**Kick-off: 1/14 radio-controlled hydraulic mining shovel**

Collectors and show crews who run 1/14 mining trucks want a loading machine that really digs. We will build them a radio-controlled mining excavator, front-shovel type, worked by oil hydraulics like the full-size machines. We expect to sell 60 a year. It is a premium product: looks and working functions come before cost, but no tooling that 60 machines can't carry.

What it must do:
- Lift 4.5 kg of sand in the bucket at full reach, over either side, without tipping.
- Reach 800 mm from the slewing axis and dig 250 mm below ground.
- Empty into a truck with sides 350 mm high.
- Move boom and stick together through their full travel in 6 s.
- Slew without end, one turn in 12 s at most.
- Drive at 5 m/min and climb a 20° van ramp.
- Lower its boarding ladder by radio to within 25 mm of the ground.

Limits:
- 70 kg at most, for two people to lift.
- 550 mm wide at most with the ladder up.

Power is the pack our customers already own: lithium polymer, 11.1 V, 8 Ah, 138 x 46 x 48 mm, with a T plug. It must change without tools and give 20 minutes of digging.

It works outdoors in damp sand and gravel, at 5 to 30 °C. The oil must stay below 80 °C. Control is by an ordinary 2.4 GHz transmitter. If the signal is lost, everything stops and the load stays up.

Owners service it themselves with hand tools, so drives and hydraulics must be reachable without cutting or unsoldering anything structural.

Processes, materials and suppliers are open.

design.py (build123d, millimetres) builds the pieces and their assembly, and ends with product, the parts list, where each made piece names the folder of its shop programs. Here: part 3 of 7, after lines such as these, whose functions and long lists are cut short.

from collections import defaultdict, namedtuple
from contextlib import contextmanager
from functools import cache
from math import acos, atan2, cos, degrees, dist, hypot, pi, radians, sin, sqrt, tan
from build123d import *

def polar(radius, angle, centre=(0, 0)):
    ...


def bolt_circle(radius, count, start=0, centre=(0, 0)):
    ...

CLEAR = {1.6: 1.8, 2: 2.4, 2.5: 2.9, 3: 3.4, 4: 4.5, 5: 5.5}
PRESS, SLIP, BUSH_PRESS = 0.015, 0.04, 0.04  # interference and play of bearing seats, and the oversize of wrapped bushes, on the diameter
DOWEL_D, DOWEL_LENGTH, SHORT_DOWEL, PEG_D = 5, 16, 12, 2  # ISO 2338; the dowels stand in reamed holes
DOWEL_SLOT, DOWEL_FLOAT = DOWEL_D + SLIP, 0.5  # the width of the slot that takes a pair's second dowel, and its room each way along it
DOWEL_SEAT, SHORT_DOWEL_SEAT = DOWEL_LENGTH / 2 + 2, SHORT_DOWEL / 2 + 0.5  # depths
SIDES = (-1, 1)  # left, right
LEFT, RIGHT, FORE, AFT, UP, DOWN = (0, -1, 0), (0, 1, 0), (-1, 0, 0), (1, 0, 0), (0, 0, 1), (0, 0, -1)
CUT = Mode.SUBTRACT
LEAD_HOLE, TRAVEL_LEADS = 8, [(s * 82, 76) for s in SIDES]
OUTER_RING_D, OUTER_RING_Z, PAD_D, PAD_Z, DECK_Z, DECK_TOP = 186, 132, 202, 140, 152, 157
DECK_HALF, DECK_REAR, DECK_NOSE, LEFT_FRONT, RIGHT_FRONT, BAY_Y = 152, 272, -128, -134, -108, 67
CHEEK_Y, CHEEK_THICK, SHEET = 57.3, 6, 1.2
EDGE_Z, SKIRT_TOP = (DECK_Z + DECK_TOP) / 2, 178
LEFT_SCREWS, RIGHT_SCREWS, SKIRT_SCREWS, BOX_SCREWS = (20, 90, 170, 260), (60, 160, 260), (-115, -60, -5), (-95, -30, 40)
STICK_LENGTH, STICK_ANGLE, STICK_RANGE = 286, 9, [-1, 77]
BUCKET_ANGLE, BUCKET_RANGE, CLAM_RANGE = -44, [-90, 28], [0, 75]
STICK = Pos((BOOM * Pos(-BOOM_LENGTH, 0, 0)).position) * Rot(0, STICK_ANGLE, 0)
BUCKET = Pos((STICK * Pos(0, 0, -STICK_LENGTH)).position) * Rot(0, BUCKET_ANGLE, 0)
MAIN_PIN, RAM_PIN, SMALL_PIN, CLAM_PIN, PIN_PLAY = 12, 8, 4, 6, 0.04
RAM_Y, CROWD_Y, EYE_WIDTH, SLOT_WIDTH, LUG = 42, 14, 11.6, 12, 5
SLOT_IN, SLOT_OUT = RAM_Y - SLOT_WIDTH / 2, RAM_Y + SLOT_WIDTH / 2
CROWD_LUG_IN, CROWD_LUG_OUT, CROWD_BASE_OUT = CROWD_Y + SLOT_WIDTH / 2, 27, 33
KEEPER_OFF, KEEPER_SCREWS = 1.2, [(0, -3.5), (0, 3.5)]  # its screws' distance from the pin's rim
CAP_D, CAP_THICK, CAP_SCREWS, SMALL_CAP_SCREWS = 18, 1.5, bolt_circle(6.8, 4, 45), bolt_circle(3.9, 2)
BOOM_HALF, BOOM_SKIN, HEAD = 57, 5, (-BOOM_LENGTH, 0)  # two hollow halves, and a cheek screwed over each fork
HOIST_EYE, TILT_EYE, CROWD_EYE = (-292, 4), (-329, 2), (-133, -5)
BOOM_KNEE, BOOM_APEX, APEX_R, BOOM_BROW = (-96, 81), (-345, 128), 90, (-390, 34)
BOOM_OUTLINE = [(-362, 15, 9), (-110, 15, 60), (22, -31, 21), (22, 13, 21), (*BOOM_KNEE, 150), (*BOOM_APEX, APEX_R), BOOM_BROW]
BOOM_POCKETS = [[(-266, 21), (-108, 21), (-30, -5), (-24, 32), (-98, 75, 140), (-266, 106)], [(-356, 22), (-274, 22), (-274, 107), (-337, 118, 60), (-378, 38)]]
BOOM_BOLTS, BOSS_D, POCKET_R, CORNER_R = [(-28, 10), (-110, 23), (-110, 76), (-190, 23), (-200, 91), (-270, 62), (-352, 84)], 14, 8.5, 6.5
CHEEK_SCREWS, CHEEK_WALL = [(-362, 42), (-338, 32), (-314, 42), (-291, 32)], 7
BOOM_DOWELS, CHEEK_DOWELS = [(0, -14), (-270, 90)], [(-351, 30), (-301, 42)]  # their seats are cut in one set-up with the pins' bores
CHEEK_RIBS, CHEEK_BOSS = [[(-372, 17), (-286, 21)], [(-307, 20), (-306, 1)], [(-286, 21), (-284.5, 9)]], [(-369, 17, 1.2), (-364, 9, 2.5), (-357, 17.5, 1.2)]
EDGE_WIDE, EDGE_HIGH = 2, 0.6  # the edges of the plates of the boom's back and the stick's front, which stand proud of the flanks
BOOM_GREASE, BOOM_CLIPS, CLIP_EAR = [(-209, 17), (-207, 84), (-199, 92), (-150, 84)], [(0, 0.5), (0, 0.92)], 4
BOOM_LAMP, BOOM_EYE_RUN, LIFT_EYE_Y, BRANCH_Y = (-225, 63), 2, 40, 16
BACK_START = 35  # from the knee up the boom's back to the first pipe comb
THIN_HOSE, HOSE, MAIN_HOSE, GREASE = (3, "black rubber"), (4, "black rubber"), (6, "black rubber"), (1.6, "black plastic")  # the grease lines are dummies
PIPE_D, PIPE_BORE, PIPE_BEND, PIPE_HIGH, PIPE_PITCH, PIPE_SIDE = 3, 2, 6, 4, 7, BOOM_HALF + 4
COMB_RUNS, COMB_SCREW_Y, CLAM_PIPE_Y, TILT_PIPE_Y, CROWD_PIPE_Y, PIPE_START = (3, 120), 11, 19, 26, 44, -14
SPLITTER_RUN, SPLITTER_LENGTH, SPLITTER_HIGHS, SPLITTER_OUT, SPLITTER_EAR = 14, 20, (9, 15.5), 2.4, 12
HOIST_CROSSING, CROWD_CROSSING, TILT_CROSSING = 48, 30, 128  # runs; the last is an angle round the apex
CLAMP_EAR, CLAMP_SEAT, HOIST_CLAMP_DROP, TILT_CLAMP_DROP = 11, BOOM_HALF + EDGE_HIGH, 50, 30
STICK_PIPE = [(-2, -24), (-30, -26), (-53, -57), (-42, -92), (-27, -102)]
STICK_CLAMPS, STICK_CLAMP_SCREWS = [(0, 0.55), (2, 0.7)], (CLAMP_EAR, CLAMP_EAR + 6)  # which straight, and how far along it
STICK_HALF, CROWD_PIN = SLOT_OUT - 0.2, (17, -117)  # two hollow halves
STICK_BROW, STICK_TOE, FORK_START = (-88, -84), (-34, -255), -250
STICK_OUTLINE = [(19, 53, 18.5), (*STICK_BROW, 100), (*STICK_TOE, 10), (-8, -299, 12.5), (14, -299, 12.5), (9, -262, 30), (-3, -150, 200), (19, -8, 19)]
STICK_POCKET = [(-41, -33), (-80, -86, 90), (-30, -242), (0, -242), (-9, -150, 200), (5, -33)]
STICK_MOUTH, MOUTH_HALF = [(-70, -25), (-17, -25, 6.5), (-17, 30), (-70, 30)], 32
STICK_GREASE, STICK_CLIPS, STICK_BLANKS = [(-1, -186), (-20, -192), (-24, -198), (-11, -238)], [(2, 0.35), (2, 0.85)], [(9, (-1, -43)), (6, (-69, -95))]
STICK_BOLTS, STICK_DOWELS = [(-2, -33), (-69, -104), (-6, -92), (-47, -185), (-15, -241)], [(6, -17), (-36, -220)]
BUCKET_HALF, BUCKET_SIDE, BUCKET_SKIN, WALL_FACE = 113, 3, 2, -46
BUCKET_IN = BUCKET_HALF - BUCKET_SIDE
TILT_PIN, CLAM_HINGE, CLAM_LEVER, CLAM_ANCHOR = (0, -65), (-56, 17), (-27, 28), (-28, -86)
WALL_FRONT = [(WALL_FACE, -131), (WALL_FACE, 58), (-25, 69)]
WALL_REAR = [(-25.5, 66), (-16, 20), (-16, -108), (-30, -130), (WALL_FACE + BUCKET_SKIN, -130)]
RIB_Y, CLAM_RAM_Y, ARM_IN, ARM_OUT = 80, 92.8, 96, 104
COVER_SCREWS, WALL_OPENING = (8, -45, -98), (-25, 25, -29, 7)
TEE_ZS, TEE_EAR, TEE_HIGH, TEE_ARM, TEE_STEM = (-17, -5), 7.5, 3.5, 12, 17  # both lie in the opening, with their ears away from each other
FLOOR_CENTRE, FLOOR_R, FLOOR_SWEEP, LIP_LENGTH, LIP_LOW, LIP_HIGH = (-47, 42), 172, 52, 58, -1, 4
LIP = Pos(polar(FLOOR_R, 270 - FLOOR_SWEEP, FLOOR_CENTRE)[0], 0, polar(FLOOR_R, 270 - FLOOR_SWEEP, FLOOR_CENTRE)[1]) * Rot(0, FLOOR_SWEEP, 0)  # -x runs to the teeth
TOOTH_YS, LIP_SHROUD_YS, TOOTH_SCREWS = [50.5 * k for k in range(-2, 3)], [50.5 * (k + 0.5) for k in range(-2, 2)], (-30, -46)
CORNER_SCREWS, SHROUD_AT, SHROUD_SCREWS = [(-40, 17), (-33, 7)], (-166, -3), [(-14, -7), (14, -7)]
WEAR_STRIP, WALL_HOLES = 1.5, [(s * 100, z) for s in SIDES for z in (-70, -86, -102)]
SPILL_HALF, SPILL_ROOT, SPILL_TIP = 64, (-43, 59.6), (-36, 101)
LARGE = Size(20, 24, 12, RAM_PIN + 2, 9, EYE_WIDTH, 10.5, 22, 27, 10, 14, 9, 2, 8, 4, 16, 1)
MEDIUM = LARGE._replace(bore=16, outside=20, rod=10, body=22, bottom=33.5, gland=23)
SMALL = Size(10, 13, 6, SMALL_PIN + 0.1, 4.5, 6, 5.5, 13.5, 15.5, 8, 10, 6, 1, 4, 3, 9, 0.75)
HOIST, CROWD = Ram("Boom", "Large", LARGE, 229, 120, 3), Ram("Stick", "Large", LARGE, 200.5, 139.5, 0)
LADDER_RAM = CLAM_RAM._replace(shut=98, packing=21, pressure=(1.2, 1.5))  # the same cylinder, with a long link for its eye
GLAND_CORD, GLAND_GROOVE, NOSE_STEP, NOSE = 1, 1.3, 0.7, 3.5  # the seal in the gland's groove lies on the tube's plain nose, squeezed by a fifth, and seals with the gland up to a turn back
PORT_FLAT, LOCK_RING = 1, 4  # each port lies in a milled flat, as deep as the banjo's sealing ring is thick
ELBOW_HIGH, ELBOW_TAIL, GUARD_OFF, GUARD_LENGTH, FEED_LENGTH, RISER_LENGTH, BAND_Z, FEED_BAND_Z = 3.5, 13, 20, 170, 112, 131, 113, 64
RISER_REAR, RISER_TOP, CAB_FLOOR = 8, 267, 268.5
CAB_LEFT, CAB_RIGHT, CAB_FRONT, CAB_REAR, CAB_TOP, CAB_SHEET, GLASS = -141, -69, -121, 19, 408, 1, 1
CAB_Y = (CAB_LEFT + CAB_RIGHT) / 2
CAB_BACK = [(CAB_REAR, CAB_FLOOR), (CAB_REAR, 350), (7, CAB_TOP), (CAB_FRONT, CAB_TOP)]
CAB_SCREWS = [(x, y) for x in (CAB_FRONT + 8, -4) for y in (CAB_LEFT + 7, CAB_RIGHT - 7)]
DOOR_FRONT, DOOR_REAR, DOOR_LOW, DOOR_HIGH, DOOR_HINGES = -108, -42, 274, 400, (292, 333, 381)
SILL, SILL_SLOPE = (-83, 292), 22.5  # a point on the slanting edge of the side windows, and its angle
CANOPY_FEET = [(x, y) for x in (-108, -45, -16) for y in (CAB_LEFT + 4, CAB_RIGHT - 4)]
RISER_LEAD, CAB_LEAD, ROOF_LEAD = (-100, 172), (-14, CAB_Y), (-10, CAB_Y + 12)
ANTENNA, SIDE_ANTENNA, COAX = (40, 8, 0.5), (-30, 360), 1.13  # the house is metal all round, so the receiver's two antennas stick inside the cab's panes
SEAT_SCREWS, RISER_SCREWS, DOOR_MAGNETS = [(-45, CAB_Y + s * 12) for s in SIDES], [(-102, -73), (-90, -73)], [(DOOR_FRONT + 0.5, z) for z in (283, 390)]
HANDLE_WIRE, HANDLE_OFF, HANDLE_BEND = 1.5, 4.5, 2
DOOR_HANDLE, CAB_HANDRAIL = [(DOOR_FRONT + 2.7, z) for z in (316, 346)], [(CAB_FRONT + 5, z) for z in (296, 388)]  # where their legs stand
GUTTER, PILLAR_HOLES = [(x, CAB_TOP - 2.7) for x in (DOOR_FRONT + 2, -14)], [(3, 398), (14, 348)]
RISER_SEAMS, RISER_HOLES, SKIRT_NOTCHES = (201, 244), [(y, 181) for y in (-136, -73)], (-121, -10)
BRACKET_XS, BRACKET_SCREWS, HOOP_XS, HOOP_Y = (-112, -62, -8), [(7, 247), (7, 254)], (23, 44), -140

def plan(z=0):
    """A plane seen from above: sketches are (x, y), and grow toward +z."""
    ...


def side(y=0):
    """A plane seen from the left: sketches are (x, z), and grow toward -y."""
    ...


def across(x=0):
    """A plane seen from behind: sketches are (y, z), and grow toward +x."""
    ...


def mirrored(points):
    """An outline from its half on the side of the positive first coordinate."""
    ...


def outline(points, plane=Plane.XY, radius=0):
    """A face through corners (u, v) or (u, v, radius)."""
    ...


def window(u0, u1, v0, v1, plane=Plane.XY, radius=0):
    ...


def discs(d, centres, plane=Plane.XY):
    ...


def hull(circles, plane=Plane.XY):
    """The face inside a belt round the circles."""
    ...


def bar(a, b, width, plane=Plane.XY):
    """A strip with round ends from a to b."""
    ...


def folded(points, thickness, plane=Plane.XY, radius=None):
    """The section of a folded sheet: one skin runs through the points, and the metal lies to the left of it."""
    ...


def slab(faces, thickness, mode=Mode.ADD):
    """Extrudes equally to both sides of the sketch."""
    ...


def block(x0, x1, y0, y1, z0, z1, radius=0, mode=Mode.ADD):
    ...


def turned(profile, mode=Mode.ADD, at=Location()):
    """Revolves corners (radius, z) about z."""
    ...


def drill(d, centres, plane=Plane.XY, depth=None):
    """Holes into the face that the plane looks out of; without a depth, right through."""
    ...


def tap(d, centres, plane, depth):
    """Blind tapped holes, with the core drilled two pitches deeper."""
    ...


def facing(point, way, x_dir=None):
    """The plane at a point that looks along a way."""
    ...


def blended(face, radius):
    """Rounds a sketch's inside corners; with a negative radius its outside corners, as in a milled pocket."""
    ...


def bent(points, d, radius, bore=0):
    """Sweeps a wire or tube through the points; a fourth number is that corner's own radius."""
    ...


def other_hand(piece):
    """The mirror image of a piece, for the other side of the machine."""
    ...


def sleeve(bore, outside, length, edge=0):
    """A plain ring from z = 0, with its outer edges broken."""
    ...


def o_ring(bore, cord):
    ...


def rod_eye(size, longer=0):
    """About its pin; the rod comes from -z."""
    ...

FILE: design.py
def make_small_rod_eye():
    return rod_eye(SMALL)


def make_ladder_link():
    return rod_eye(SMALL, LADDER_RAM.packing)


def make_large_gland_seal():
    return o_ring(LARGE.outside - 2 * GLAND_CORD, GLAND_CORD)


def make_bucket_gland_seal():
    return o_ring(MEDIUM.outside - 2 * GLAND_CORD, GLAND_CORD)


def make_small_gland_seal():
    return o_ring(SMALL.outside - 2 * GLAND_CORD, GLAND_CORD)


def make_large_piston_seal():
    return o_ring(16, 2)


def make_bucket_piston_seal():
    return o_ring(12, 2)


def make_small_piston_seal():
    return o_ring(7, 1.5)


def make_large_rod_seal():
    return o_ring(12, 2)


def make_bucket_rod_seal():
    return o_ring(10, 2)


def make_small_rod_seal():
    return o_ring(6, 1)


def make_eye_bush():
    return sleeve(RAM_PIN, RAM_PIN + 2 + BUSH_PRESS, 10, 0.3)


def make_pivot_bush():
    return sleeve(MAIN_PIN, MAIN_PIN + 2 + BUSH_PRESS, 15, 0.3)


def banjo_bolt(port):
    """The captive sealing ring under z = 0, which lies on the port's flat, and the hollow bolt's thread."""
    turned([(0, 0), (port - 0.5, 0), (port - 0.5, -PORT_FLAT), (port / 2, -PORT_FLAT), (port / 2, -PORT_FLAT - port), (0, -PORT_FLAT - port)])


def flange_screws(x, pitch, z):
    """The four dummy screw heads of a scale flange."""
    extrude(discs(0.4 * pitch, [(x + u * pitch / 2, v * pitch / 2) for u in SIDES for v in SIDES], plan(z)), 0.8)

def port_elbow(port, high, tail, sleeve_d):
    """A banjo fitting over the port at z = 0; its knurled sleeve points to +x."""
    with BuildPart() as elbow:
        block(-high, high, -high, high, 0, 2 * high, 1)
        banjo_bolt(port)
        flange_screws(0, 1.2 * high, 2 * high)
        extrude(discs(sleeve_d - 1.5, [(0, high)], across()), tail)
        extrude(discs(sleeve_d, [(0, high)], across(tail)), -tail / 2)
        drill(PIPE_D + 0.1, [(0, high)], across(tail), 5)
        drill(1.5, [(0, high)], across(tail), tail)
        drill(1.5, [(0, 0)], plan(high), high + PORT_FLAT + port)
    return elbow.part


def make_port_elbow():
    return port_elbow(4, ELBOW_HIGH, ELBOW_TAIL, 6.5)


def make_small_port_elbow():
    return port_elbow(3, 2.6, 9, 5)


def make_hose_ferrule():
    """Slips over a pipe's end at z = 0."""
    with BuildPart() as ferrule:
        turned([(PIPE_D / 2 + 0.05, -4), (2.5, -4), (2.5, 2), (3.2, 2), (3.2, 9), (2.1, 9), (2.1, 3), (1, 3), (1, 0), (PIPE_D / 2 + 0.05, 0)])
    return ferrule.part


def make_feed_pipe():
    return sleeve(PIPE_BORE, PIPE_D, FEED_LENGTH)


def make_riser_pipe():
    """From the base port up the bucket cylinder to its relief valve."""
    return sleeve(PIPE_BORE, PIPE_D, RISER_LENGTH)


def pipe_band(size, reach):
    """Is brazed round the tube, and holds a pipe that lies so far from its axis."""
    with BuildPart() as band:
        slab(hull([(0, 0, size.outside / 2 + 1.8), (reach, 0, 3.8)]), 2)
        slab([*discs(size.outside + 0.2, [(0, 0)]), bar((0, 0), (reach + 10, 0), PIPE_D + 0.2)], 2, CUT)
    return band.part


def make_pipe_band():
    return pipe_band(MEDIUM, MEDIUM.outside / 2 + ELBOW_HIGH)


def make_feed_band():
    return pipe_band(LARGE, LARGE.gland / 2 + ELBOW_HIGH)


def make_bucket_relief_valve():
    """Its hollow bolt screws into the gland's port at z = 0; it hangs along the barrel toward +x. Both hoses and the riser pipe end in it, and it lets oil across from either side. The rod's own volume comes and goes by the shock valve in the house."""
    socket = [(0, ELBOW_HIGH - (MEDIUM.gland - MEDIUM.outside) / 2)]
    with BuildPart() as valve:
        block(-5, 20, -5, 5, 0, 9, 1)
        block(19, 46, -6, 6, -1.2, 14, 1)
        banjo_bolt(MEDIUM.port)
        extrude(outline(bolt_circle(4, 6, 0, (0, 9)), across(46)), 4)
        extrude(discs(3.5, [(0, 9)], across(50)), 5)
        extrude(outline(bolt_circle(3.5, 6, 0, (0, 9)), across(55)), 3)
        block(10, 21, -8, 8, 8, 23, 1)
        flange_screws(0, 5.5, 9)
        flange_screws(15.5, 6, 23)
        extrude(discs(6.5, [(s * 4, 18.5) for s in SIDES], across(21)), 9)
        drill(PIPE_D + 0.1, socket, across(46), 5.5)
    return valve.part


def make_guide_collar():
    r = LARGE.outside / 2
    with BuildPart() as collar:
        slab(hull([(0, 0, r + 2.5), (GUARD_OFF - 3, -6, 0), (GUARD_OFF - 3, 6, 0)]), 3)
        drill(LARGE.outside + 0.1, [(0, 0)])
    return collar.part


def make_guard_guide():
    with BuildPart() as guide:
        extrude(window(-8, 8, 0, 120, across(GUARD_OFF - 3), 2), 1.5)
        slab([bar((y, z), (y, z + 22), 3.5, across(GUARD_OFF)) for y in (-3.5, 3.5) for z in (14, 48, 82)], 10, CUT)
    return guide.part


def make_guard_foot():
    """Clamped between the two rods and their eyes."""
    with BuildPart() as foot:
        extrude(window(-8, GUARD_OFF + 1.2, -RAM_Y - 12.2, RAM_Y + 12.2, radius=2), HOIST.packing)
        block(-9, GUARD_OFF - 8, 10 - RAM_Y, RAM_Y - 10, 0, HOIST.packing, mode=CUT)
        drill(LARGE.stud + 0.3, [(0, s * RAM_Y) for s in SIDES])
    return foot.part


def make_guard_rail():
    with BuildPart() as rail:
        extrude(folded([(GUARD_OFF - 7, 11), (GUARD_OFF, 11), (GUARD_OFF, -11), (GUARD_OFF - 7, -11)], 1.2), -GUARD_LENGTH)
    return rail.part


def make_guard_plate():
    with BuildPart() as plate:
        extrude(window(-RAM_Y - 8, RAM_Y + 8, -62, 0, across(GUARD_OFF + 1.2), 3), 1.2)
        drill(2, [(s * (RAM_Y + 3), z) for s in SIDES for z in (-6, -31, -56)], across())
    return plate.part


# ---------------------------------------------------------------- Pins

def pin(d, length):
    return sleeve(0, d - PIN_PLAY, length, 0.6)


def make_foot_pin():
    return pin(MAIN_PIN, 2 * (CHEEK_Y + CHEEK_THICK))


def make_stick_pin():
    return pin(MAIN_PIN, 2 * BOOM_HALF)


def make_lug_pin():
    return pin(RAM_PIN, 2 * CROWD_LUG_OUT)


def make_base_pin():
    return pin(RAM_PIN, 2 * CROWD_BASE_OUT)


def make_eye_spacer():
    return sleeve(RAM_PIN + 0.2, 13, 2 * CROWD_Y - SLOT_WIDTH)


def make_head_pin():
    """Its head lies flush in the boom's cheek, below z = 0."""
    r, end = (RAM_PIN - PIN_PLAY) / 2, SLOT_IN - 6 - BOOM_HALF
    with BuildPart() as head_pin:
        turned([(0, end), (r - 0.6, end), (r, end + 0.6), (r, -2), (MAIN_PIN / 2 - 0.1, -2), (MAIN_PIN / 2 - 0.1, -0.4), (MAIN_PIN / 2 - 0.5, 0), (0, 0)])
    return head_pin.part


def capped_pin(steps, cap, holes):
    """A pin of steps (diameter, reach) under a screwed flange at z = 0."""
    shank = [p for (d, reach), (_, start) in zip(steps, [(0, 0), *steps]) for p in (((d - PIN_PLAY) / 2, -start), ((d - PIN_PLAY) / 2, -reach))]
    (r, end), shank = shank[-1], shank[:-1]
    with BuildPart() as capped:
        turned([(0, CAP_THICK + 0.5), (cap / 6, CAP_THICK + 0.5), (cap / 6, CAP_THICK), (cap / 2, CAP_THICK), (cap / 2, 0), *shank, (r, end + 0.5), (r - 0.5, end), (0, end)])
        drill(CLEAR[1.6], holes)
    return capped.part


def make_lug_cap_pin():
    return capped_pin([(RAM_PIN, SLOT_WIDTH + 2 * LUG)], CAP_D, CAP_SCREWS)


def make_clam_hinge_pin():
    return capped_pin([(CLAM_PIN, ARM_OUT - ARM_IN + 8.4)], CAP_D, CAP_SCREWS)


def make_clam_anchor_pin():
    return capped_pin([(RAM_PIN, BUCKET_HALF - CLAM_RAM_Y - SMALL.eye_width / 2 - 0.2), (SMALL_PIN, BUCKET_HALF - RIB_Y)], CAP_D, CAP_SCREWS)


def make_clam_lever_pin():
    return capped_pin([(SMALL_PIN, ARM_OUT - CLAM_RAM_Y + SMALL.eye_width / 2)], 11.5, SMALL_CAP_SCREWS)


def make_keeper():
    with BuildPart() as keeper:
        extrude(window(-3, 2, -6, 6, radius=1.5), 1.2)
        drill(CLEAR[1.6], KEEPER_SCREWS)
    return keeper.part


def keeper_holes(centre, d, angle):
    """The keeper lies across the pin's rim, at an angle from +x."""
    middle = polar(d / 2 + KEEPER_OFF + 0.8, angle, centre)
    return [polar(v, angle + 90, middle) for _, v in KEEPER_SCREWS]


# ---------------------------------------------------------------- Boom

BACK_ANGLE = degrees(atan2(BOOM_APEX[1] - BOOM_KNEE[1], BOOM_APEX[0] - BOOM_KNEE[0]))
BROW_ANGLE = degrees(atan2(BOOM_BROW[1] - BOOM_APEX[1], BOOM_BROW[0] - BOOM_APEX[0])) + 360
APEX_CENTRE = polar(APEX_R / cos(radians(BROW_ANGLE - BACK_ANGLE) / 2), (BACK_ANGLE + BROW_ANGLE) / 2 + 90, BOOM_APEX)
HEAD_KEEPERS = [(HEAD, MAIN_PIN, -5), (TILT_EYE, MAIN_PIN, 175), (HOIST_EYE, MAIN_PIN, 130)]


def back(run, high=0):
    """A point over the straight of the boom's back."""
    return polar(high, BACK_ANGLE - 90, polar(BACK_START + run, BACK_ANGLE, BOOM_KNEE))


def over_apex(angle, run, high):
    """A point on the tangent that leaves the apex where its normal stands at an angle."""
    return polar(run, angle + 90, polar(APEX_R + high, angle, APEX_CENTRE))


def space(point, y, *radius):
    return (point[0], y, point[1], *radius)


def edge_plane(point, normal, y=0):
    """The plane on a link's rim; x runs along the rim and y across the link."""
    return facing(space(point, y), space(polar(1, normal), 0), space(polar(1, normal - 90), 0))


def boom_clamps():
    """Middle of each pipe clamp on the boom's side, and the angle at which its ear points."""
    return [(back(HOIST_CROSSING + PIPE_PITCH / 2, -HOIST_CLAMP_DROP), BACK_ANGLE), (over_apex(TILT_CROSSING, 12 + PIPE_PITCH / 2, -TILT_CLAMP_DROP), TILT_CROSSING - 90)]


def boom_eye_plane(y):
    return edge_plane(polar(-BOOM_EYE_RUN - 12, BROW_ANGLE, BOOM_BROW), BROW_ANGLE - 90, y)


def branch_planes(y):
    """Where the hose branches stand, on the belly and on the back of the boom's tail; x runs toward the head."""
    for (a, b), run, out in ((BOOM_OUTLINE[2:0:-1], 85, -1), (BOOM_OUTLINE[3:5], 62, 1)):
        angle = degrees(atan2(b[1] - a[1], b[0] - a[0]))
        yield facing(space(polar(run, angle, a), y), space(polar(out, angle - 90), 0), space(polar(1, angle), 0))


def cheek_outline(plane, play=0):
    return hull([(*HEAD, 21 + 90 * play), (*HOIST_EYE, 10 + play), (-284, 46, 6 + play), (-381.5 - 150 * play, 52 + play, 0)], plane)


def layer(faces, y0, y1, mode=Mode.ADD):
    """Extrudes side sketches, drawn at y = 0, from y0 to y1."""
    extrude([Pos(0, y0, 0) * f for f in (faces if isinstance(faces, list) else [faces])], y1 - y0, dir=RIGHT, mode=mode)


def plate_edge(flank, within, y):
    """Raises a part of a flank's rim."""
    layer(((flank - offset(flank, -EDGE_WIDE, mode=Mode.PRIVATE)) & within).faces(), y, y + EDGE_HIGH)


def spots(path, shares):
    """Points so far along straights of a path, each with the angle that points to the path's left."""
    for k, share in shares:
        (x0, z0), (x1, z1) = path[k:k + 2]
        yield (x0 + (x1 - x0) * share, z0 + (z1 - z0) * share), degrees(atan2(z1 - z0, x1 - x0)) + 90


def dowel_slot(centres):
    """The centres of the ends of the second dowel's slot, which points at the first dowel."""
    (x0, z0), (x1, z1) = centres
    return [polar(s * DOWEL_FLOAT, degrees(atan2(z1 - z0, x1 - x0)), (x1, z1)) for s in SIDES]


def dowel_seats(centres, y, depth):
    """Blind, from the face at y: a hole locates the piece on the first dowel, and a slot keeps it from turning about it."""
    drill(DOWEL_D, centres[:1], side(y), depth)
    layer(bar(*dowel_slot(centres), DOWEL_SLOT, side()), y, y + depth, CUT)


def clip_holes(path, shares, y):
    tap(1.6, [(x, -z) for x, z in (polar(CLIP_EAR, ear, middle) for middle, ear in spots(path, shares))], facing((0, y, 0), RIGHT), 3.6)


@cache
def boom_half():
    """The right half, without the holes of the bolts and dowels that join the two."""
    with BuildPart() as half:
        flank = outline(BOOM_OUTLINE, side())
        layer(flank, 0, BOOM_HALF)
        plate_edge(flank, window(-400, 0, 58, 140, side()), BOOM_HALF)
        layer([bar(polar(-4, ear, middle), polar(CLAMP_EAR, ear, middle), 7, side()) for middle, ear in boom_clamps()], BOOM_HALF, CLAMP_SEAT)
        layer(blended(flank + hull([(*TILT_EYE, 10), (*HOIST_EYE, 10), (HOIST_EYE[0] + 10, 16, 0), (TILT_EYE[0] - 22, 16, 0)], side()), CORNER_R), SLOT_IN - 6, SLOT_IN)
        layer(blended(flank + hull([(*CROWD_EYE, 12), (-70, 2, 0), (-100, 20, 0), (-190, 16, 0)], side()), CORNER_R), CROWD_LUG_OUT, CROWD_BASE_OUT)
        layer(blended(flank + hull([(*CROWD_EYE, 9), (CROWD_EYE[0] + 9, 16, 0), (CROWD_EYE[0] - 7, 16, 0)], side()), CORNER_R), CROWD_LUG_IN, CROWD_LUG_OUT)
        layer(cheek_outline(side(), 0.1), SLOT_OUT, BOOM_HALF, CUT)
        for corners, floor in zip(BOOM_POCKETS, (BOOM_HALF - BOOM_SKIN, SLOT_OUT - CHEEK_WALL)):
            layer(blended(outline(corners, side()) - discs(BOSS_D, BOOM_BOLTS + BOOM_DOWELS[1:], side()), -POCKET_R), 0, floor, CUT)
        drill(MAIN_PIN + 0.5, [(0, 0)], side())
        layer(discs(MAIN_PIN + 2, [(0, 0)], side()), BOOM_HALF - 15, BOOM_HALF, CUT)
        drill(RAM_PIN, [TILT_EYE, HOIST_EYE, CROWD_EYE], side())
        drill(CLEAR[4], CHEEK_SCREWS, side())
        drill(DOWEL_D, CHEEK_DOWELS, side())
        drill(1.6, keeper_holes(CROWD_EYE, RAM_PIN, 0), side(CROWD_LUG_IN), CROWD_BASE_OUT - CROWD_LUG_IN)
        layer(discs(2, [BOOM_LAMP, *(polar(CLAMP_EAR, ear, middle) for middle, ear in boom_clamps())], side()), SLOT_OUT - CHEEK_WALL - 1, CLAMP_SEAT, CUT)
        for run, y in [*((run, COMB_SCREW_Y) for run in COMB_RUNS), (SPLITTER_RUN + SPLITTER_LENGTH / 2, SPLITTER_EAR)]:
            tap(2.5, [(0, 0)], edge_plane(back(run), BACK_ANGLE - 90, y), 7)
        for plane in branch_planes(BRANCH_Y):
            tap(3, [(0, 0)], plane, 6)
        clip_holes(BOOM_GREASE, BOOM_CLIPS, BOOM_HALF)
        drill(3.5, [(0, 0)], boom_eye_plane(LIFT_EYE_Y - 4), 4)
    return half.part


def bolted_half(half, bolts, dowels, width, near):
    """The left half is tapped from inside and holds the dowels; the bolts go in from the right."""
    with BuildPart() as bolted:
        add(other_hand(half) if near else half)
        if near:
            tap(4, [(x, -z) for x, z in bolts], facing((0, 0, 0), RIGHT), 12)
            drill(DOWEL_D, [(x, -z) for x, z in dowels], facing((0, 0, 0), RIGHT), DOWEL_SEAT)
        else:
            dowel_seats(dowels, 0, DOWEL_SEAT)
            drill(CLEAR[4], bolts, side())
            layer(discs(8, bolts, side()), 30, width, CUT)
    return bolted.part


def make_right_boom_half():
    return bolted_half(boom_half(), BOOM_BOLTS, BOOM_DOWELS, BOOM_HALF, False)


def make_left_boom_half():
    return bolted_half(boom_half(), BOOM_BOLTS, BOOM_DOWELS, BOOM_HALF, True)


def make_right_boom_cheek():
    with BuildPart() as cheek:
        layer(cheek_outline(side()), SLOT_OUT, BOOM_HALF)
        layer(blended(hull(CHEEK_BOSS, side()) + [bar(*rib, 2.5, side()) for rib in CHEEK_RIBS], 2.1), BOOM_HALF, BOOM_HALF + 1.5)
        drill(MAIN_PIN, [HEAD], side())
        drill(RAM_PIN, [TILT_EYE, HOIST_EYE], side())
        layer(discs(MAIN_PIN, [TILT_EYE, HOIST_EYE], side()), BOOM_HALF - 2, BOOM_HALF, CUT)
        drill(1.6, [c for keeper in HEAD_KEEPERS for c in keeper_holes(*keeper)], side())
        tap(4, CHEEK_SCREWS, side(SLOT_OUT), 6.2)
        dowel_seats(CHEEK_DOWELS, SLOT_OUT, SHORT_DOWEL_SEAT)
    return cheek.part


def make_left_boom_cheek():
    return other_hand(make_right_boom_cheek())


def make_lifting_eye():
    """Stands on z = 0 with its peg below."""
    with BuildPart() as eye:
        slab(outline(mirrored([(1.2, -3.5), (1.2, 0), (13, 0), (13, 1), (6.5, 3, 5), (4.5, 12, 5)]), side()), 2.5)
        drill(5, [(0, 6)], side())
    return eye.part


def make_boom_lamp():
    """Screws into the boom's side at z = 0, and shines toward -x."""
    with BuildPart() as lamp:
        extrude(discs(2, [(0, 0)]), -5)
        block(-3, 3, -8, 8, 0, 3, 1)
        extrude(window(-8, 8, 3, 21, across(-7), 2), 12)
        extrude(window(-6.5, 6.5, 4.5, 19.5, across(-7), 1), 1, mode=CUT)
    return lamp.part


# ---------------------------------------------------------------- Pipes, as they lie on the right side

def pipe(points):
    with BuildPart() as tube:
        bent(points, PIPE_D, PIPE_BEND, PIPE_BORE)
    return tube.part


def apex_corner(angle, y):
    middle, half = (BACK_ANGLE - 90 + angle) / 2, radians(angle - BACK_ANGLE + 90) / 2
    return space(polar((APEX_R + PIPE_HIGH) / cos(half), middle, APEX_CENTRE), y, APEX_R + PIPE_HIGH)


def hoist_pipe_path(k):
    run, high = HOIST_CROSSING + PIPE_PITCH * k, SPLITTER_HIGHS[k]
    return [space(back(SPLITTER_RUN + SPLITTER_LENGTH - 5, high), SPLITTER_OUT), space(back(run, high), SPLITTER_OUT), space(back(run, high), PIPE_SIDE), space(back(run, -68), PIPE_SIDE)]


def crowd_pipe_path():
    return [space(back(PIPE_START, PIPE_HIGH), CROWD_PIPE_Y), space(back(CROWD_CROSSING, PIPE_HIGH), CROWD_PIPE_Y), space(back(CROWD_CROSSING, PIPE_HIGH), PIPE_SIDE),
            space(back(CROWD_CROSSING, -64), PIPE_SIDE), space(back(CROWD_CROSSING - 18, -76), PIPE_SIDE)]


def tilt_pipe_path(k):
    y, run = TILT_PIPE_Y + PIPE_PITCH * (1 - k), 12 + PIPE_PITCH * k
    return [space(back(PIPE_START, PIPE_HIGH), y), apex_corner(TILT_CROSSING, y), space(over_apex(TILT_CROSSING, run, PIPE_HIGH), y),
            space(over_apex(TILT_CROSSING, run, PIPE_HIGH), PIPE_SIDE), space(over_apex(TILT_CROSSING, run, -44), PIPE_SIDE)]


def clam_pipe_path():
    return [space(back(PIPE_START, PIPE_HIGH), 0), apex_corner(TILT_CROSSING, 0), space(over_apex(TILT_CROSSING, 34, PIPE_HIGH), 0)]


def stick_pipe_path(k):
    """The inner or the outer of the two pipes that run side by side down the stick."""
    line = [Vector(p) for p in STICK_PIPE]
    normals = [Vector((b - a).Y, -(b - a).X).normalized() for a, b in zip(line, line[1:])]
    normals = [normals[0], *normals, normals[-1]]
    return [space(tuple(p + (m + n) * (PIPE_PITCH * (k - 0.5) / (1 + m.dot(n)))), 0) for p, m, n in zip(line, normals, normals[1:])]


def make_right_lower_hoist_pipe():
    return pipe(hoist_pipe_path(0))


def make_right_upper_hoist_pipe():
    return pipe(hoist_pipe_path(1))


def make_right_crowd_pipe():
    return pipe(crowd_pipe_path())


def make_right_outer_tilt_pipe():
    return pipe(tilt_pipe_path(0))


def make_right_inner_tilt_pipe():
    return pipe(tilt_pipe_path(1))


def left_hand(path):
    return [(p[0], -p[1], *p[2:]) for p in path]


def make_left_lower_hoist_pipe():
    return pipe(left_hand(hoist_pipe_path(0)))


def make_left_upper_hoist_pipe():
    return pipe(left_hand(hoist_pipe_path(1)))


def make_left_crowd_pipe():
    return pipe(left_hand(crowd_pipe_path()))


def make_left_outer_tilt_pipe():
    return pipe(left_hand(tilt_pipe_path(0)))


def make_left_inner_tilt_pipe():
    return pipe(left_hand(tilt_pipe_path(1)))


def make_clam_pipe():
    return pipe(clam_pipe_path())


def make_inner_stick_pipe():
    return pipe(stick_pipe_path(0))


def make_outer_stick_pipe():
    return pipe(stick_pipe_path(1))


def make_splitter_pipe():
    return sleeve(PIPE_BORE, PIPE_D, SPLITTER_RUN + 5 - PIPE_START)


def make_pipe_comb():
    with BuildPart() as comb:
        slab(outline(mirrored([(CROWD_PIPE_Y + 5, 0), (CROWD_PIPE_Y + 5, 7, 2), (CLAM_PIPE_Y - 4, 7), (CLAM_PIPE_Y - 4, 3)]), across()), 5)
        drill(PIPE_D + 0.1, [(s * y, PIPE_HIGH) for s in SIDES for y in (CLAM_PIPE_Y, TILT_PIPE_Y, TILT_PIPE_Y + PIPE_PITCH, CROWD_PIPE_Y)], across())
        drill(CLEAR[2.5], [(0, s * COMB_SCREW_Y) for s in SIDES])
    return comb.part


def make_splitter():
    """Shares the boom valve's two lines between the two cylinders; the pipes leave toward -x."""
    half = SPLITTER_LENGTH / 2
    with BuildPart() as splitter:
        block(-half, half, -8, 8, 0, 20)
        block(-half, half, -SPLITTER_EAR - 4, SPLITTER_EAR + 4, 0, 3, 2)
        for ys, end in (((-SPLITTER_OUT, SPLITTER_OUT), -half), ((0,), half)):
            mouths = [(y, z) for y in ys for z in SPLITTER_HIGHS]
            extrude(discs(PIPE_D + 0.1, mouths, across(end)), -end * 1.2, mode=CUT)
        drill(CLEAR[2.5], [(0, s * SPLITTER_EAR) for s in SIDES])
    return splitter.part


def pipe_clamp(high, runs):
    """Holds two pipes, which run along y, at a height over z = 0; its screws stand so far toward +x."""
    with BuildPart() as clamp:
        slab(outline([(-7, 0), (runs[-1] + 3, 0), (runs[-1] + 3, 2.5), (7, 2.5), (7, high + 3, 1.5), (-7, high + 3, 1.5)], side()), 6)
        drill(PIPE_D + 0.1, [(s * PIPE_PITCH / 2, high) for s in SIDES], side())
        drill(CLEAR[2], [(run, 0) for run in runs])
    return clamp.part


def make_boom_pipe_clamp():
    return pipe_clamp(PIPE_SIDE - CLAMP_SEAT, [CLAMP_EAR])


def make_stick_pipe_clamp():
    """Open at the top, since the pipes are bent on both sides of it."""
    high = PIPE_SIDE - STICK_HALF
    with BuildPart() as clamp:
        add(pipe_clamp(high, STICK_CLAMP_SCREWS))
        slab([window(s * PIPE_PITCH / 2 - 1.55, s * PIPE_PITCH / 2 + 1.55, high, high + 4, side()) for s in SIDES], 6, CUT)
    return clamp.part


def make_line_clip():
    """Over a grease line, which runs along y."""
    with BuildPart() as clip:
        slab(outline([(-1.8, 0), (CLIP_EAR + 2, 0), (CLIP_EAR + 2, 1), (1.8, 1), (1.8, 2.8, 1.2), (-1.8, 2.8, 1.2)], side()), 3.5)
        slab(bar((0, -1), (0, 1), GREASE[0] + 0.1, side()), 3.5, CUT)
        drill(CLEAR[1.6], [(CLIP_EAR, 0)])
    return clip.part


# ---------------------------------------------------------------- Stick

def stick_eye_planes(y):
    """On the brow's arc, and on the straight below it."""
    upper, lower = (degrees(atan2(p[1] - STICK_BROW[1], p[0] - STICK_BROW[0])) for p in (STICK_OUTLINE[0], STICK_TOE))
    radius = STICK_OUTLINE[1][2]
    centre = polar(radius / sin(radians(upper - lower) / 2), (upper + lower) / 2, STICK_BROW)
    return [edge_plane(polar(radius, upper + 106, centre), upper + 106, y), edge_plane(polar(-45, lower, STICK_TOE), lower - 90, y)]


@cache
def stick_half():
    """The right half, without the holes of the bolts and dowels that join the two."""
    with BuildPart() as half:
        flank = outline(STICK_OUTLINE, side())
        layer(flank, 0, STICK_HALF)
        plate_edge(flank, window(-100, -36, -225, 0, side()), STICK_HALF)
        layer(blended(flank + hull([(-3, -175, 0), (*CROWD_PIN, 12), (6, -72, 0), (-5, -110, 0)], side()), CORNER_R), CROWD_LUG_IN, CROWD_LUG_OUT)
        layer(window(-60, 40, -320, FORK_START, side()), 0, SLOT_IN + 0.2, CUT)
        layer(blended(outline(STICK_POCKET, side()) - discs(BOSS_D, STICK_BOLTS + STICK_DOWELS[1:], side()), -POCKET_R), 0, STICK_HALF - BOOM_SKIN, CUT)
        layer(outline(STICK_MOUTH, side()), 0, MOUTH_HALF, CUT)
        layer([bar((-26, -20), (-26, -44), 14, side()), bar((-12, -216), (14, -216), 14, side())], 0, 8, CUT)  # the clam's hoses go in and out here
        drill(MAIN_PIN + 0.5, [(0, 0)], side())
        layer(discs(MAIN_PIN + 2, [(0, 0)], side()), STICK_HALF - 15, STICK_HALF, CUT)
        drill(RAM_PIN + 2, [(0, -STICK_LENGTH)], side())
        drill(RAM_PIN, [CROWD_PIN], side())
        drill(1.6, keeper_holes(CROWD_PIN, RAM_PIN, 235), side(CROWD_LUG_IN), CROWD_LUG_OUT - CROWD_LUG_IN)
        layer(discs(2, [polar(run, ear, middle) for middle, ear in spots(STICK_PIPE, STICK_CLAMPS) for run in STICK_CLAMP_SCREWS], side()), STICK_HALF - BOOM_SKIN, STICK_HALF, CUT)
        clip_holes(STICK_GREASE, STICK_CLIPS, STICK_HALF)
        for plane in stick_eye_planes(LIFT_EYE_Y):
            drill(3.5, [(0, 0)], plane, 4)
    return half.part


def make_right_stick_half():
    return bolted_half(stick_half(), STICK_BOLTS, STICK_DOWELS, STICK_HALF, False)


def make_left_stick_half():
    with BuildPart() as half:
        add(bolted_half(stick_half(), STICK_BOLTS, STICK_DOWELS, STICK_HALF, True))
        for d, centre in STICK_BLANKS:
            extrude(discs(d, [centre], side(-STICK_HALF)), EDGE_HIGH)
    return half.part


# ---------------------------------------------------------------- Bucket: back wall

def inside_wall(front, rear):
    """The room between the front and rear skins, so far in from the outside of each."""
    return outline([(WALL_FACE + front, -128), (-31, -128, 3), (-16 - rear, -107.5, 3), (-16 - rear, 20, 3), (-27.5, 64), (WALL_FACE + front, 56, 3)], side())


def make_wall_front():
    with BuildPart() as front:
        slab(folded(WALL_FRONT[::-1], BUCKET_SKIN, side()), 2 * BUCKET_IN)
        for s in SIDES:
            extrude(window(*sorted((s * (ARM_IN - 0.2), s * (ARM_OUT + 0.2))), -22, 42, across(WALL_FACE)), BUCKET_SKIN, mode=CUT)
        drill(3, WALL_HOLES, across(WALL_FACE + BUCKET_SKIN), BUCKET_SKIN)
        drill(2, [(0, z + s * TEE_EAR) for s, z in zip(SIDES, TEE_ZS)], across(WALL_FACE + BUCKET_SKIN), BUCKET_SKIN)
    return front.part


def make_wall_wear_plate():
    with BuildPart() as plate:
        extrude(window(-86, 86, -126, 48, across(WALL_FACE), 2), -1)
        extrude([window(-80, 80, z, z + 3, across(WALL_FACE), 1) for z in range(-112, 40, 16)], -1, mode=CUT)
    return plate.part


def make_wall_rear():
    with BuildPart() as rear:
        slab(folded(WALL_REAR[::-1], BUCKET_SKIN, side()), 2 * RIB_Y)
        extrude(window(*WALL_OPENING, across(-16), 4), -BUCKET_SKIN, mode=CUT)  # the clam's hoses go in here
    return rear.part


def make_clam_tee():
    """Lies on z = 0 with its ear toward +x and its stem up. Its sleeves are tightened outside the opening, on the hoses' slack, before it is screwed down."""
    with BuildPart() as tee:
        block(-TEE_HIGH, TEE_HIGH, -TEE_HIGH, TEE_HIGH, 0, 2 * TEE_HIGH, 0.5)
        block(0, TEE_EAR + 2.5, -2.5, 2.5, 0, 2.5, 1)
        slab(discs(5, [(0, TEE_HIGH)], side()), 2 * TEE_ARM)
        extrude(discs(6.5, [(0, 0)]), TEE_STEM)
        drill(CLEAR[2], [(TEE_EAR, 0)])
    return tee.part


def make_wall_rib():
    with BuildPart() as rib:
        slab(inside_wall(BUCKET_SKIN, BUCKET_SKIN), LUG)
        drill(SMALL_PIN, [CLAM_ANCHOR], side())
        slab(window(-50, -33, -60, -44, side(), 3), LUG, CUT)  # for the hoses
        tap(2, [(0, z) for z in COVER_SCREWS], across(-16 - BUCKET_SKIN), 6)
    return rib.part


def make_wall_cover():
    """Closes the bay of a clam cylinder; as it lies on the right."""
    with BuildPart() as cover:
        layer(folded([(-25.5, 65), *WALL_REAR[1:-1], (WALL_FACE + BUCKET_SKIN + 0.5, -130)][::-1], BUCKET_SKIN, side()), RIB_Y + 0.2, BUCKET_IN - 0.2)
        extrude([bar((RIB_Y - 2, z), (RIB_Y + LUG / 2, z), CLEAR[2] - 0.2, across(-16)) for z in COVER_SCREWS], -BUCKET_SKIN, mode=CUT)
    return cover.part


def make_left_wall_cover():
    return other_hand(make_wall_cover())


def make_wall_side():
    with BuildPart() as plate:
        slab(outline([(WALL_FACE, -132), (-29, -132, 3), (-8, -107, 5), (-12, 44, 5), (-23, 71, 2), (WALL_FACE, 59)], side()), BUCKET_SIDE)
        drill(20, [(CLAM_LEVER[0] - 1, CLAM_LEVER[1])], side())
        drill(RAM_PIN, [CLAM_ANCHOR], side())
        drill(1.6, [(CLAM_ANCHOR[0] + u, CLAM_ANCHOR[1] + v) for u, v in CAP_SCREWS], side())
    return plate.part


def make_wall_doubler():
    with BuildPart() as plate:
        slab(outline([(-43, 46), (-43, -28), (-21, -8), (-14, 43)], side(), 1.5), 1.5)
        drill(20, [(CLAM_LEVER[0] - 1, CLAM_LEVER[1])], side())
    return plate.part


def make_anchor_doubler():
    with BuildPart() as plate:
        slab(outline([(-44.5, -62), (-44.5, -114), (-30, -128, 3), (-9.5, -106, 3), (-10.5, -70)], side()), 1)
        drill(CAP_D + 2, [CLAM_ANCHOR], side())
    return plate.part


def stick_rim(a, b, runs, swing):
    """Points of the stick's rim from its corner a toward b, where they lie on the bucket when that has swung so far."""
    seen = (BUCKET * Rot(0, swing, 0)).inverse() * STICK
    way = degrees(atan2(b[1] - a[1], b[0] - a[0]))
    return [(p.X, p.Z) for p in ((seen * Pos(*space(polar(run, way, a), 0))).position for run in runs)]


def make_bucket_lug():
    """Carries the stick's pin and the cylinder's pin. Its tail runs up the back wall, and on the inner lugs stops the curled bucket against the stick."""
    (x0, z0), (x1, z1) = WALL_REAR[1::-1]
    top, low = stick_rim(STICK_TOE, STICK_BROW, (16, 3), BUCKET_RANGE[1])
    tail = [(x0, z0), (x0 + (x1 - x0) * (top[1] + 3 - z0) / (z1 - z0), top[1] + 3), top, low]
    edge = [*tail, (-9, 14), (12, 12, 11.5), (12, -12, 11.5), (-5, -18, 4), (-5, -46, 4), (10, -55, 9.5), (10, -75, 9.5), (-10, -82, 12), (-16, -100)]
    with BuildPart() as lug:
        slab(outline(edge, side()), LUG)
        drill(RAM_PIN, [(0, 0), TILT_PIN], side())
        drill(1.6, [(x + u, z + v) for x, z in ((0, 0), TILT_PIN) for u, v in CAP_SCREWS], side())
    return lug.part


def make_tip_stop():
    """Fills the slot between two lugs, and stops the tipped bucket against the stick's fork"""
    near, far = stick_rim(*STICK_OUTLINE[4:6], (27, 36), BUCKET_RANGE[0])
    with BuildPart() as stop:
        slab(outline([(-16, near[1]), near, far, (-5, -42), (-16, -42)], side()), SLOT_WIDTH)
    return stop.part


def make_hinge_lug():
    with BuildPart() as lug:
        slab(hull([(WALL_FACE, 42, 0), (*CLAM_HINGE, 9.8), (WALL_FACE, 0, 0)], side()), 4)
        drill(CLAM_PIN, [CLAM_HINGE], side())
        drill(1.6, [(CLAM_HINGE[0] + u, CLAM_HINGE[1] + v) for u, v in CAP_SCREWS], side())
    return lug.part


def on_wall_top(x):
    (x0, z0), (x1, z1) = WALL_FRONT[1:]
    return x, z0 + (z1 - z0) * (x - x0) / (x1 - x0)


def make_spill_guard():
    root = on_wall_top(SPILL_ROOT[0])
    with BuildPart() as guard:
        slab(folded([root, SPILL_TIP], 1.5, side()), 2 * SPILL_HALF)
    return guard.part

def make_spill_gusset():
    with BuildPart() as gusset:
        slab(outline([on_wall_top(SPILL_ROOT[0]), on_wall_top(-26), (SPILL_TIP[0] + 2, SPILL_TIP[1] + 2), SPILL_TIP], side()), 2)
    return gusset.part


def make_wall_eye():
    with BuildPart() as eye:
        slab(hull([(-9, 0, 0), (9, 0, 0), (0, 6, 5.5)], side()), 4)
        drill(5, [(0, 6)], side())
    return eye.part


# ---------------------------------------------------------------- Bucket: clam

def on_lip(x, z):
    point = (LIP * Pos(x, 0, z)).position
    return point.X, point.Z


def floor_sheet(outside, thickness, start, end):
    """A rolled sheet between two angles from the floor's rear edge."""
    rims = [[polar(r, 270 - a, FLOOR_CENTRE) for a in (start, (start + end) / 2, end)] for r in (outside, outside - thickness)]
    return side() * Face(Wire([Edge.make_three_point_arc(*rims[0]), Edge.make_line(rims[0][2], rims[1][2]), Edge.make_three_point_arc(*rims[1][::-1]), Edge.make_line(rims[1][0], rims[0][0])]))


def make_clam_floor():
    with BuildPart() as floor:
        slab(floor_sheet(FLOOR_R, BUCKET_SKIN, 0, FLOOR_SWEEP), 2 * BUCKET_IN)
    return floor.part


def make_floor_wear_plate():
    with BuildPart() as plate:
        slab(floor_sheet(FLOOR_R + 1, 1, 2, FLOOR_SWEEP - 1), 2 * BUCKET_IN - 8)
        slab([floor_sheet(FLOOR_R + 2, 3, a, a + 1) for a in range(7, 48, 5)], 2 * BUCKET_IN - 22, CUT)
    return plate.part


def make_clam_lip():
    with BuildPart() as lip:
        block(-LIP_LENGTH, 0, -BUCKET_IN, BUCKET_IN, LIP_LOW, LIP_HIGH)
        drill(2.5, [(x, y) for x in TOOTH_SCREWS for y in TOOTH_YS + LIP_SHROUD_YS])
    return lip.part


def make_clam_side():
    r, rear = FLOOR_R + 1.5, WALL_FACE - 0.5
    belly = (*polar(r / cos(radians(FLOOR_SWEEP / 2)), 270 - FLOOR_SWEEP / 2, FLOOR_CENTRE), r)
    edge = [(rear, FLOOR_CENTRE[1] - r), belly, on_lip(-LIP_LENGTH, -1.5), on_lip(-LIP_LENGTH, 14), (-192, SHROUD_AT[1], 10), (-132, SHROUD_AT[1], 40), (-86, 17, 16), (-62, 3, 30), (rear, -10)]
    with BuildPart() as plate:
        slab(outline(edge, side()), BUCKET_SIDE)
        drill(2, [*(on_lip(*c) for c in CORNER_SCREWS), *((SHROUD_AT[0] + u, SHROUD_AT[1] + v) for u, v in SHROUD_SCREWS)], side())
    return plate.part


def make_side_wear_plate():
    r = FLOOR_R - 9
    belly = (*polar(r / cos(radians(22)), 270 - 28, FLOOR_CENTRE), r - 1)
    with BuildPart() as plate:
        slab(outline([polar(r, 264, FLOOR_CENTRE), belly, polar(r, 220, FLOOR_CENTRE), (-150, -30, 25), (-108, -31, 40), (-78, -56, 40), (-52, -62), (-52, -108)], side()), 0.8)
    return plate.part


def make_side_wear_strip():
    with BuildPart() as strip:
        slab(floor_sheet(FLOOR_R + 1.5, 9.5, 8, FLOOR_SWEEP), WEAR_STRIP)
    return strip.part


def make_heel_plate():
    with BuildPart() as plate:
        slab(outline([(-47, -105), (-47, -131), (-66, -130), (-65, -123)], side(), 1), WEAR_STRIP)
    return plate.part


def make_clam_arm():
    with BuildPart() as arm:
        slab(hull([(*CLAM_HINGE, 8.5), (-88, -14, 3), (-76, -34, 3), (-52, -14, 3)], side()), ARM_OUT - ARM_IN)
        slab(hull([(*CLAM_HINGE, 8.5), (*CLAM_LEVER, 6.2)], side()), ARM_OUT - ARM_IN)
        drill(CLAM_PIN + 2, [CLAM_HINGE], side())
        drill(SMALL_PIN, [CLAM_LEVER], side())
        drill(1.6, [(CLAM_LEVER[0] + u, CLAM_LEVER[1] + v) for u, v in SMALL_CAP_SCREWS], side())
    return arm.part


def make_clam_bush():
    return sleeve(CLAM_PIN, CLAM_PIN + 2 + BUSH_PRESS, 6, 0.3)


def make_arm_packer():
    with BuildPart() as packer:
        slab(hull([(-72, -2, 3), (-86, -14, 3), (-75, -32, 3), (-56, -14, 3)], side()), BUCKET_IN - ARM_OUT)
    return packer.part


def lip_fork(nose, top, width):
    """Brass that straddles the lip, and is screwed to it from below."""
    low, high, end = LIP_LOW - 0.05, LIP_HIGH + 0.05, -LIP_LENGTH - 2.6
    slab(outline([(-22, low), (-22, low - 2.5), (-30, low - 4.5), (-64, low - 5.5), *nose, (-64, top), (-46, top - 1), (-34, high + 2), (-34, high), (end, high, 2.5), (end, low, 2.5)], side()), width)
    for x in TOOTH_SCREWS:
        drill(CLEAR[2.5], [(x, 0)], plan(0), 9)
        drill(5, [(x, 0)], plan(low - 1.5), 9)


def make_tooth():
    with BuildPart() as tooth:
        lip_fork([(-82, -5.5), (-84, -6.5), (-118, -0.5), (-118, 0.5), (-86, 10.5), (-82, 9)], 13, 18)
        for s in SIDES:
            slab(outline([(-76, s * 9), (-88, s * 7.5), (-118, s * 3), (-120, s * 10), (-76, s * 10)]), 40, CUT)
    return tooth.part


def make_lip_shroud():
    with BuildPart() as shroud:
        lip_fork([(-82, -1), (-82, 0.5)], 10, 28)
        slab(blended(outline([(-64, 5), (-34, 5), (-34, LIP_HIGH + 2.05), (-46, 9), (-64, 10)], side()) + hull([(-53, 6, 0), (-42, 6, 0), (-46, 12, 3)], side()), 2.5), 3)
        drill(2.5, [(-46, 12)], side())
    return shroud.part


def make_corner_shroud():
    with BuildPart() as shroud:
        slab(outline([(-26, -4), (-28, 11), (-37, 23), (-58, 19), (-66, 13), (-88, 8), (-96, 0), (-66, -6)], side(), 1), 4)
        drill(CLEAR[2], CORNER_SCREWS, side())
    return shroud.part


def make_side_shroud():
    """Straddles the edge of the clam's side at z = 0."""
    half = [(6, -12, 1.5), (7, -14, 1.5), (19, -14, 2), (24, 5, 2), (19, 5, 1.6), (19, 10, 2.5), (12, 10, 2.5), (12, 5, 1.6)]
    with BuildPart() as shroud:
        slab(outline([(x, z) if abs(x) < 10 else (x, z, r) for x, z, r in mirrored(half)][1:-1], side()), 9)
        block(-30, 30, -BUCKET_SIDE / 2 - 0.1, BUCKET_SIDE / 2 + 0.1, -15, 0, mode=CUT)
        drill(CLEAR[2], SHROUD_SCREWS, side())
        for s in SIDES:
            slab(window(-6, 6, -11, -6, side(s * 4.5), 1.6), 2, CUT)
        drill(2, [(s * 15.5, 7.2) for s in SIDES], side())
    return shroud.part


# ---------------------------------------------------------------- Riser and cab

def make_skirt():
    with BuildPart() as skirt:
        extrude(folded([(RISER_REAR, -DECK_HALF), (LEFT_FRONT, -DECK_HALF), (LEFT_FRONT, -BAY_Y)], SHEET, plan(DECK_Z), 2), SKIRT_TOP - DECK_Z)
        drill(CLEAR[2], [(x, EDGE_Z) for x in SKIRT_SCREWS], side())
        drill(2, [(x, z) for x in SKIRT_SCREWS for z in (163, 170)], side())
        extrude([window(x - 3, x + 3, SKIRT_TOP - 3, SKIRT_TOP, side(-DECK_HALF)) for x in SKIRT_NOTCHES], SHEET, mode=CUT)
    return skirt.part


def make_riser_front():
    with BuildPart() as wall:
        extrude(folded([(LEFT_FRONT, -BAY_Y), (LEFT_FRONT, -DECK_HALF), (RISER_REAR, -DECK_HALF)], SHEET, plan(DECK_TOP)), RISER_TOP - DECK_TOP)
        drill(CLEAR[2], [(x + u, z) for x in BRACKET_XS for u, z in BRACKET_SCREWS], side())
        drill(2.5, RISER_HOLES, across(LEFT_FRONT + SHEET), SHEET)
        extrude([window(y, y + 13, z, z + 1, across(LEFT_FRONT)) for y in (-144, -84) for z in RISER_SEAMS], SHEET, mode=CUT)
        extrude([window(x, x + 13, z, z + 1, side(-DECK_HALF)) for x in (-127, -29) for z in RISER_SEAMS], -SHEET, mode=CUT)
    return wall.part


def make_nut_strip():
    """Behind the riser's wall, for the screws of the upper catwalk"""
    with BuildPart() as strip:
        layer(window(BRACKET_XS[0] + 2, BRACKET_XS[-1] + 12, 243, 258, side(), 1), SHEET - DECK_HALF, SHEET - DECK_HALF + 3)
        drill(2, [(x + u, z) for x in BRACKET_XS for u, z in BRACKET_SCREWS], side())
    return strip.part


def make_riser_foot():
    """Ties the riser's inner wall down to the deck"""
    with BuildPart() as foot:
        block(RISER_SCREWS[0][0] - 5, RISER_SCREWS[1][0] + 5, -BAY_Y - 11, -BAY_Y - SHEET, DECK_TOP, DECK_TOP + LUG)
        drill(3, RISER_SCREWS)
    return foot.part


def make_riser_back():
    with BuildPart() as wall:
        extrude(folded([(RISER_REAR, SHEET - DECK_HALF), (RISER_REAR, -BAY_Y), (LEFT_FRONT + SHEET, -BAY_Y)], SHEET, plan(DECK_TOP)), RISER_TOP - DECK_TOP)
        drill(LEAD_HOLE, [RISER_LEAD], across())  # for the cab's cables
    return wall.part


def make_riser_top():
    with BuildPart() as top:
        extrude(outline([(LEFT_FRONT, -DECK_HALF, 2), (RISER_REAR, -DECK_HALF), (RISER_REAR, CAB_LEFT), (CAB_REAR, CAB_LEFT), (CAB_REAR, -BAY_Y), (LEFT_FRONT, -BAY_Y)], plan(RISER_TOP)), CAB_FLOOR - RISER_TOP)
        drill(CLEAR[2.5], CAB_SCREWS)
        drill(2.5, SEAT_SCREWS)
        drill(LEAD_HOLE, [CAB_LEAD])  # for the cab's cables
    return top.part


def make_cab_base():
    with BuildPart() as base:
        block(CAB_FRONT + CAB_SHEET, CAB_REAR - CAB_SHEET, CAB_LEFT + CAB_SHEET, CAB_RIGHT - CAB_SHEET, CAB_FLOOR, CAB_FLOOR + 3)
        block(CAB_FRONT + 14, -9, CAB_LEFT + 6, CAB_RIGHT - 6, CAB_FLOOR, CAB_FLOOR + 3, 4, CUT)
        drill(2.5, CAB_SCREWS)
    return base.part


def on_sill(x, above=0):
    return x, SILL[1] + (x - SILL[0]) * tan(radians(SILL_SLOPE)) + above


def side_window(x0, x1, inset=0):
    return outline([on_sill(x0 + inset, inset), on_sill(x1 - inset, inset), (x1 - inset, DOOR_HIGH + 4 - 2 * inset), (x0 + inset, DOOR_HIGH + 4 - 2 * inset)], side(), 1 + inset / 2)


def cab_side(openings):
    with BuildPart() as plate:
        slab(outline([*((*p, 6 * (0 < k < 3)) for k, p in enumerate(CAB_BACK)), (CAB_FRONT, CAB_FLOOR)], side()), CAB_SHEET)
        slab(openings, CAB_SHEET, CUT)
    return plate.part


def make_cab_left_side():
    return cab_side([window(DOOR_FRONT, DOOR_REAR, DOOR_LOW, DOOR_HIGH, side(), 4), side_window(DOOR_REAR + 3, -7, 4), *leg_holes(CAB_HANDRAIL + GUTTER), *discs(2.5, PILLAR_HOLES, side())])


def make_cab_right_side():
    return cab_side([side_window(CAB_FRONT + 1, -7, 5)])


def rear_window_plane():
    (x0, z0), (x1, z1) = CAB_BACK[1:3]
    return facing(((x0 + x1) / 2, CAB_Y, (z0 + z1) / 2), (z1 - z0, 0, x0 - x1), RIGHT)


def antenna_planes():
    """Inside the right pane, upright, and inside the rear pane, level: each hears where the other is deaf."""
    rear = rear_window_plane()
    return facing(space(SIDE_ANTENNA, CAB_RIGHT), LEFT, UP), facing(rear.origin, -rear.z_dir, RIGHT)


def make_cab_shell():
    with BuildPart() as shell:
        layer(folded(CAB_BACK, CAB_SHEET, side(), 5), CAB_LEFT + CAB_SHEET, CAB_RIGHT - CAB_SHEET)
        extrude(window(-28, 28, -18, 16, rear_window_plane(), 3), -CAB_SHEET, mode=CUT)
        drill(CLEAR[2], CANOPY_FEET, plan(CAB_TOP), CAB_SHEET)
        drill(LEAD_HOLE, [ROOF_LEAD], plan(CAB_TOP), CAB_SHEET)  # for the lamps' cable
    return shell.part


def make_cab_front():
    with BuildPart() as front:
        extrude(window(CAB_LEFT + CAB_SHEET, CAB_RIGHT - CAB_SHEET, CAB_FLOOR, CAB_TOP - CAB_SHEET, across(CAB_FRONT)), CAB_SHEET)
        extrude(window(CAB_LEFT + 6, CAB_RIGHT - 6, CAB_FLOOR + 8, CAB_TOP - 10, across(CAB_FRONT), 4), CAB_SHEET, mode=CUT)
    return front.part


def hinge_notches():
    return [window(DOOR_REAR - 5.5, DOOR_REAR + 5.5, z - 5.5, z + 5.5, side()) for z in DOOR_HINGES]


def pane(face, notches=()):
    with BuildPart() as glass:
        slab(face, GLASS)
        if notches:
            slab(notches, GLASS, CUT)
    return glass.part


def make_windscreen():
    return pane(window(CAB_LEFT, CAB_RIGHT, CAB_FLOOR + 1, CAB_TOP - 1, across(), 2))


def make_rear_pane():
    return pane(window(-31, 31, -21, 19, radius=3))


def make_right_pane():
    return pane(side_window(CAB_FRONT + 1, -7))


def make_quarter_pane():
    return pane(side_window(DOOR_REAR + 1, -7), hinge_notches())


def make_pillar_pane():
    return pane(side_window(CAB_FRONT, DOOR_FRONT - 3), leg_holes(CAB_HANDRAIL, 0.5))


def make_door_pane():
    return pane(side_window(DOOR_FRONT - 2.5, DOOR_REAR - 1), [*hinge_notches(), *leg_holes(DOOR_HANDLE, 0.5)])


def make_door():
    with BuildPart() as door:
        slab(window(DOOR_FRONT + 0.4, DOOR_REAR - 0.4, DOOR_LOW + 0.4, DOOR_HIGH - 0.4, side(), 3.6), CAB_SHEET)
        slab([side_window(DOOR_FRONT, DOOR_REAR - 1, 5), *leg_holes(DOOR_HANDLE)], CAB_SHEET, CUT)
    return door.part


def leg_holes(legs, play=0.1):
    return discs(HANDLE_WIRE + play, legs, side())


def handle_path(legs):
    """A hoop of wire that stands off the cab's left side."""
    inside, out = CAB_LEFT + CAB_SHEET, CAB_LEFT - GLASS - HANDLE_OFF
    return [space(legs[0], inside), space(legs[0], out), space(legs[1], out), space(legs[1], inside)]


def handle(legs):
    with BuildPart() as hoop:
        bent(handle_path(legs), HANDLE_WIRE, HANDLE_BEND)
    return hoop.part
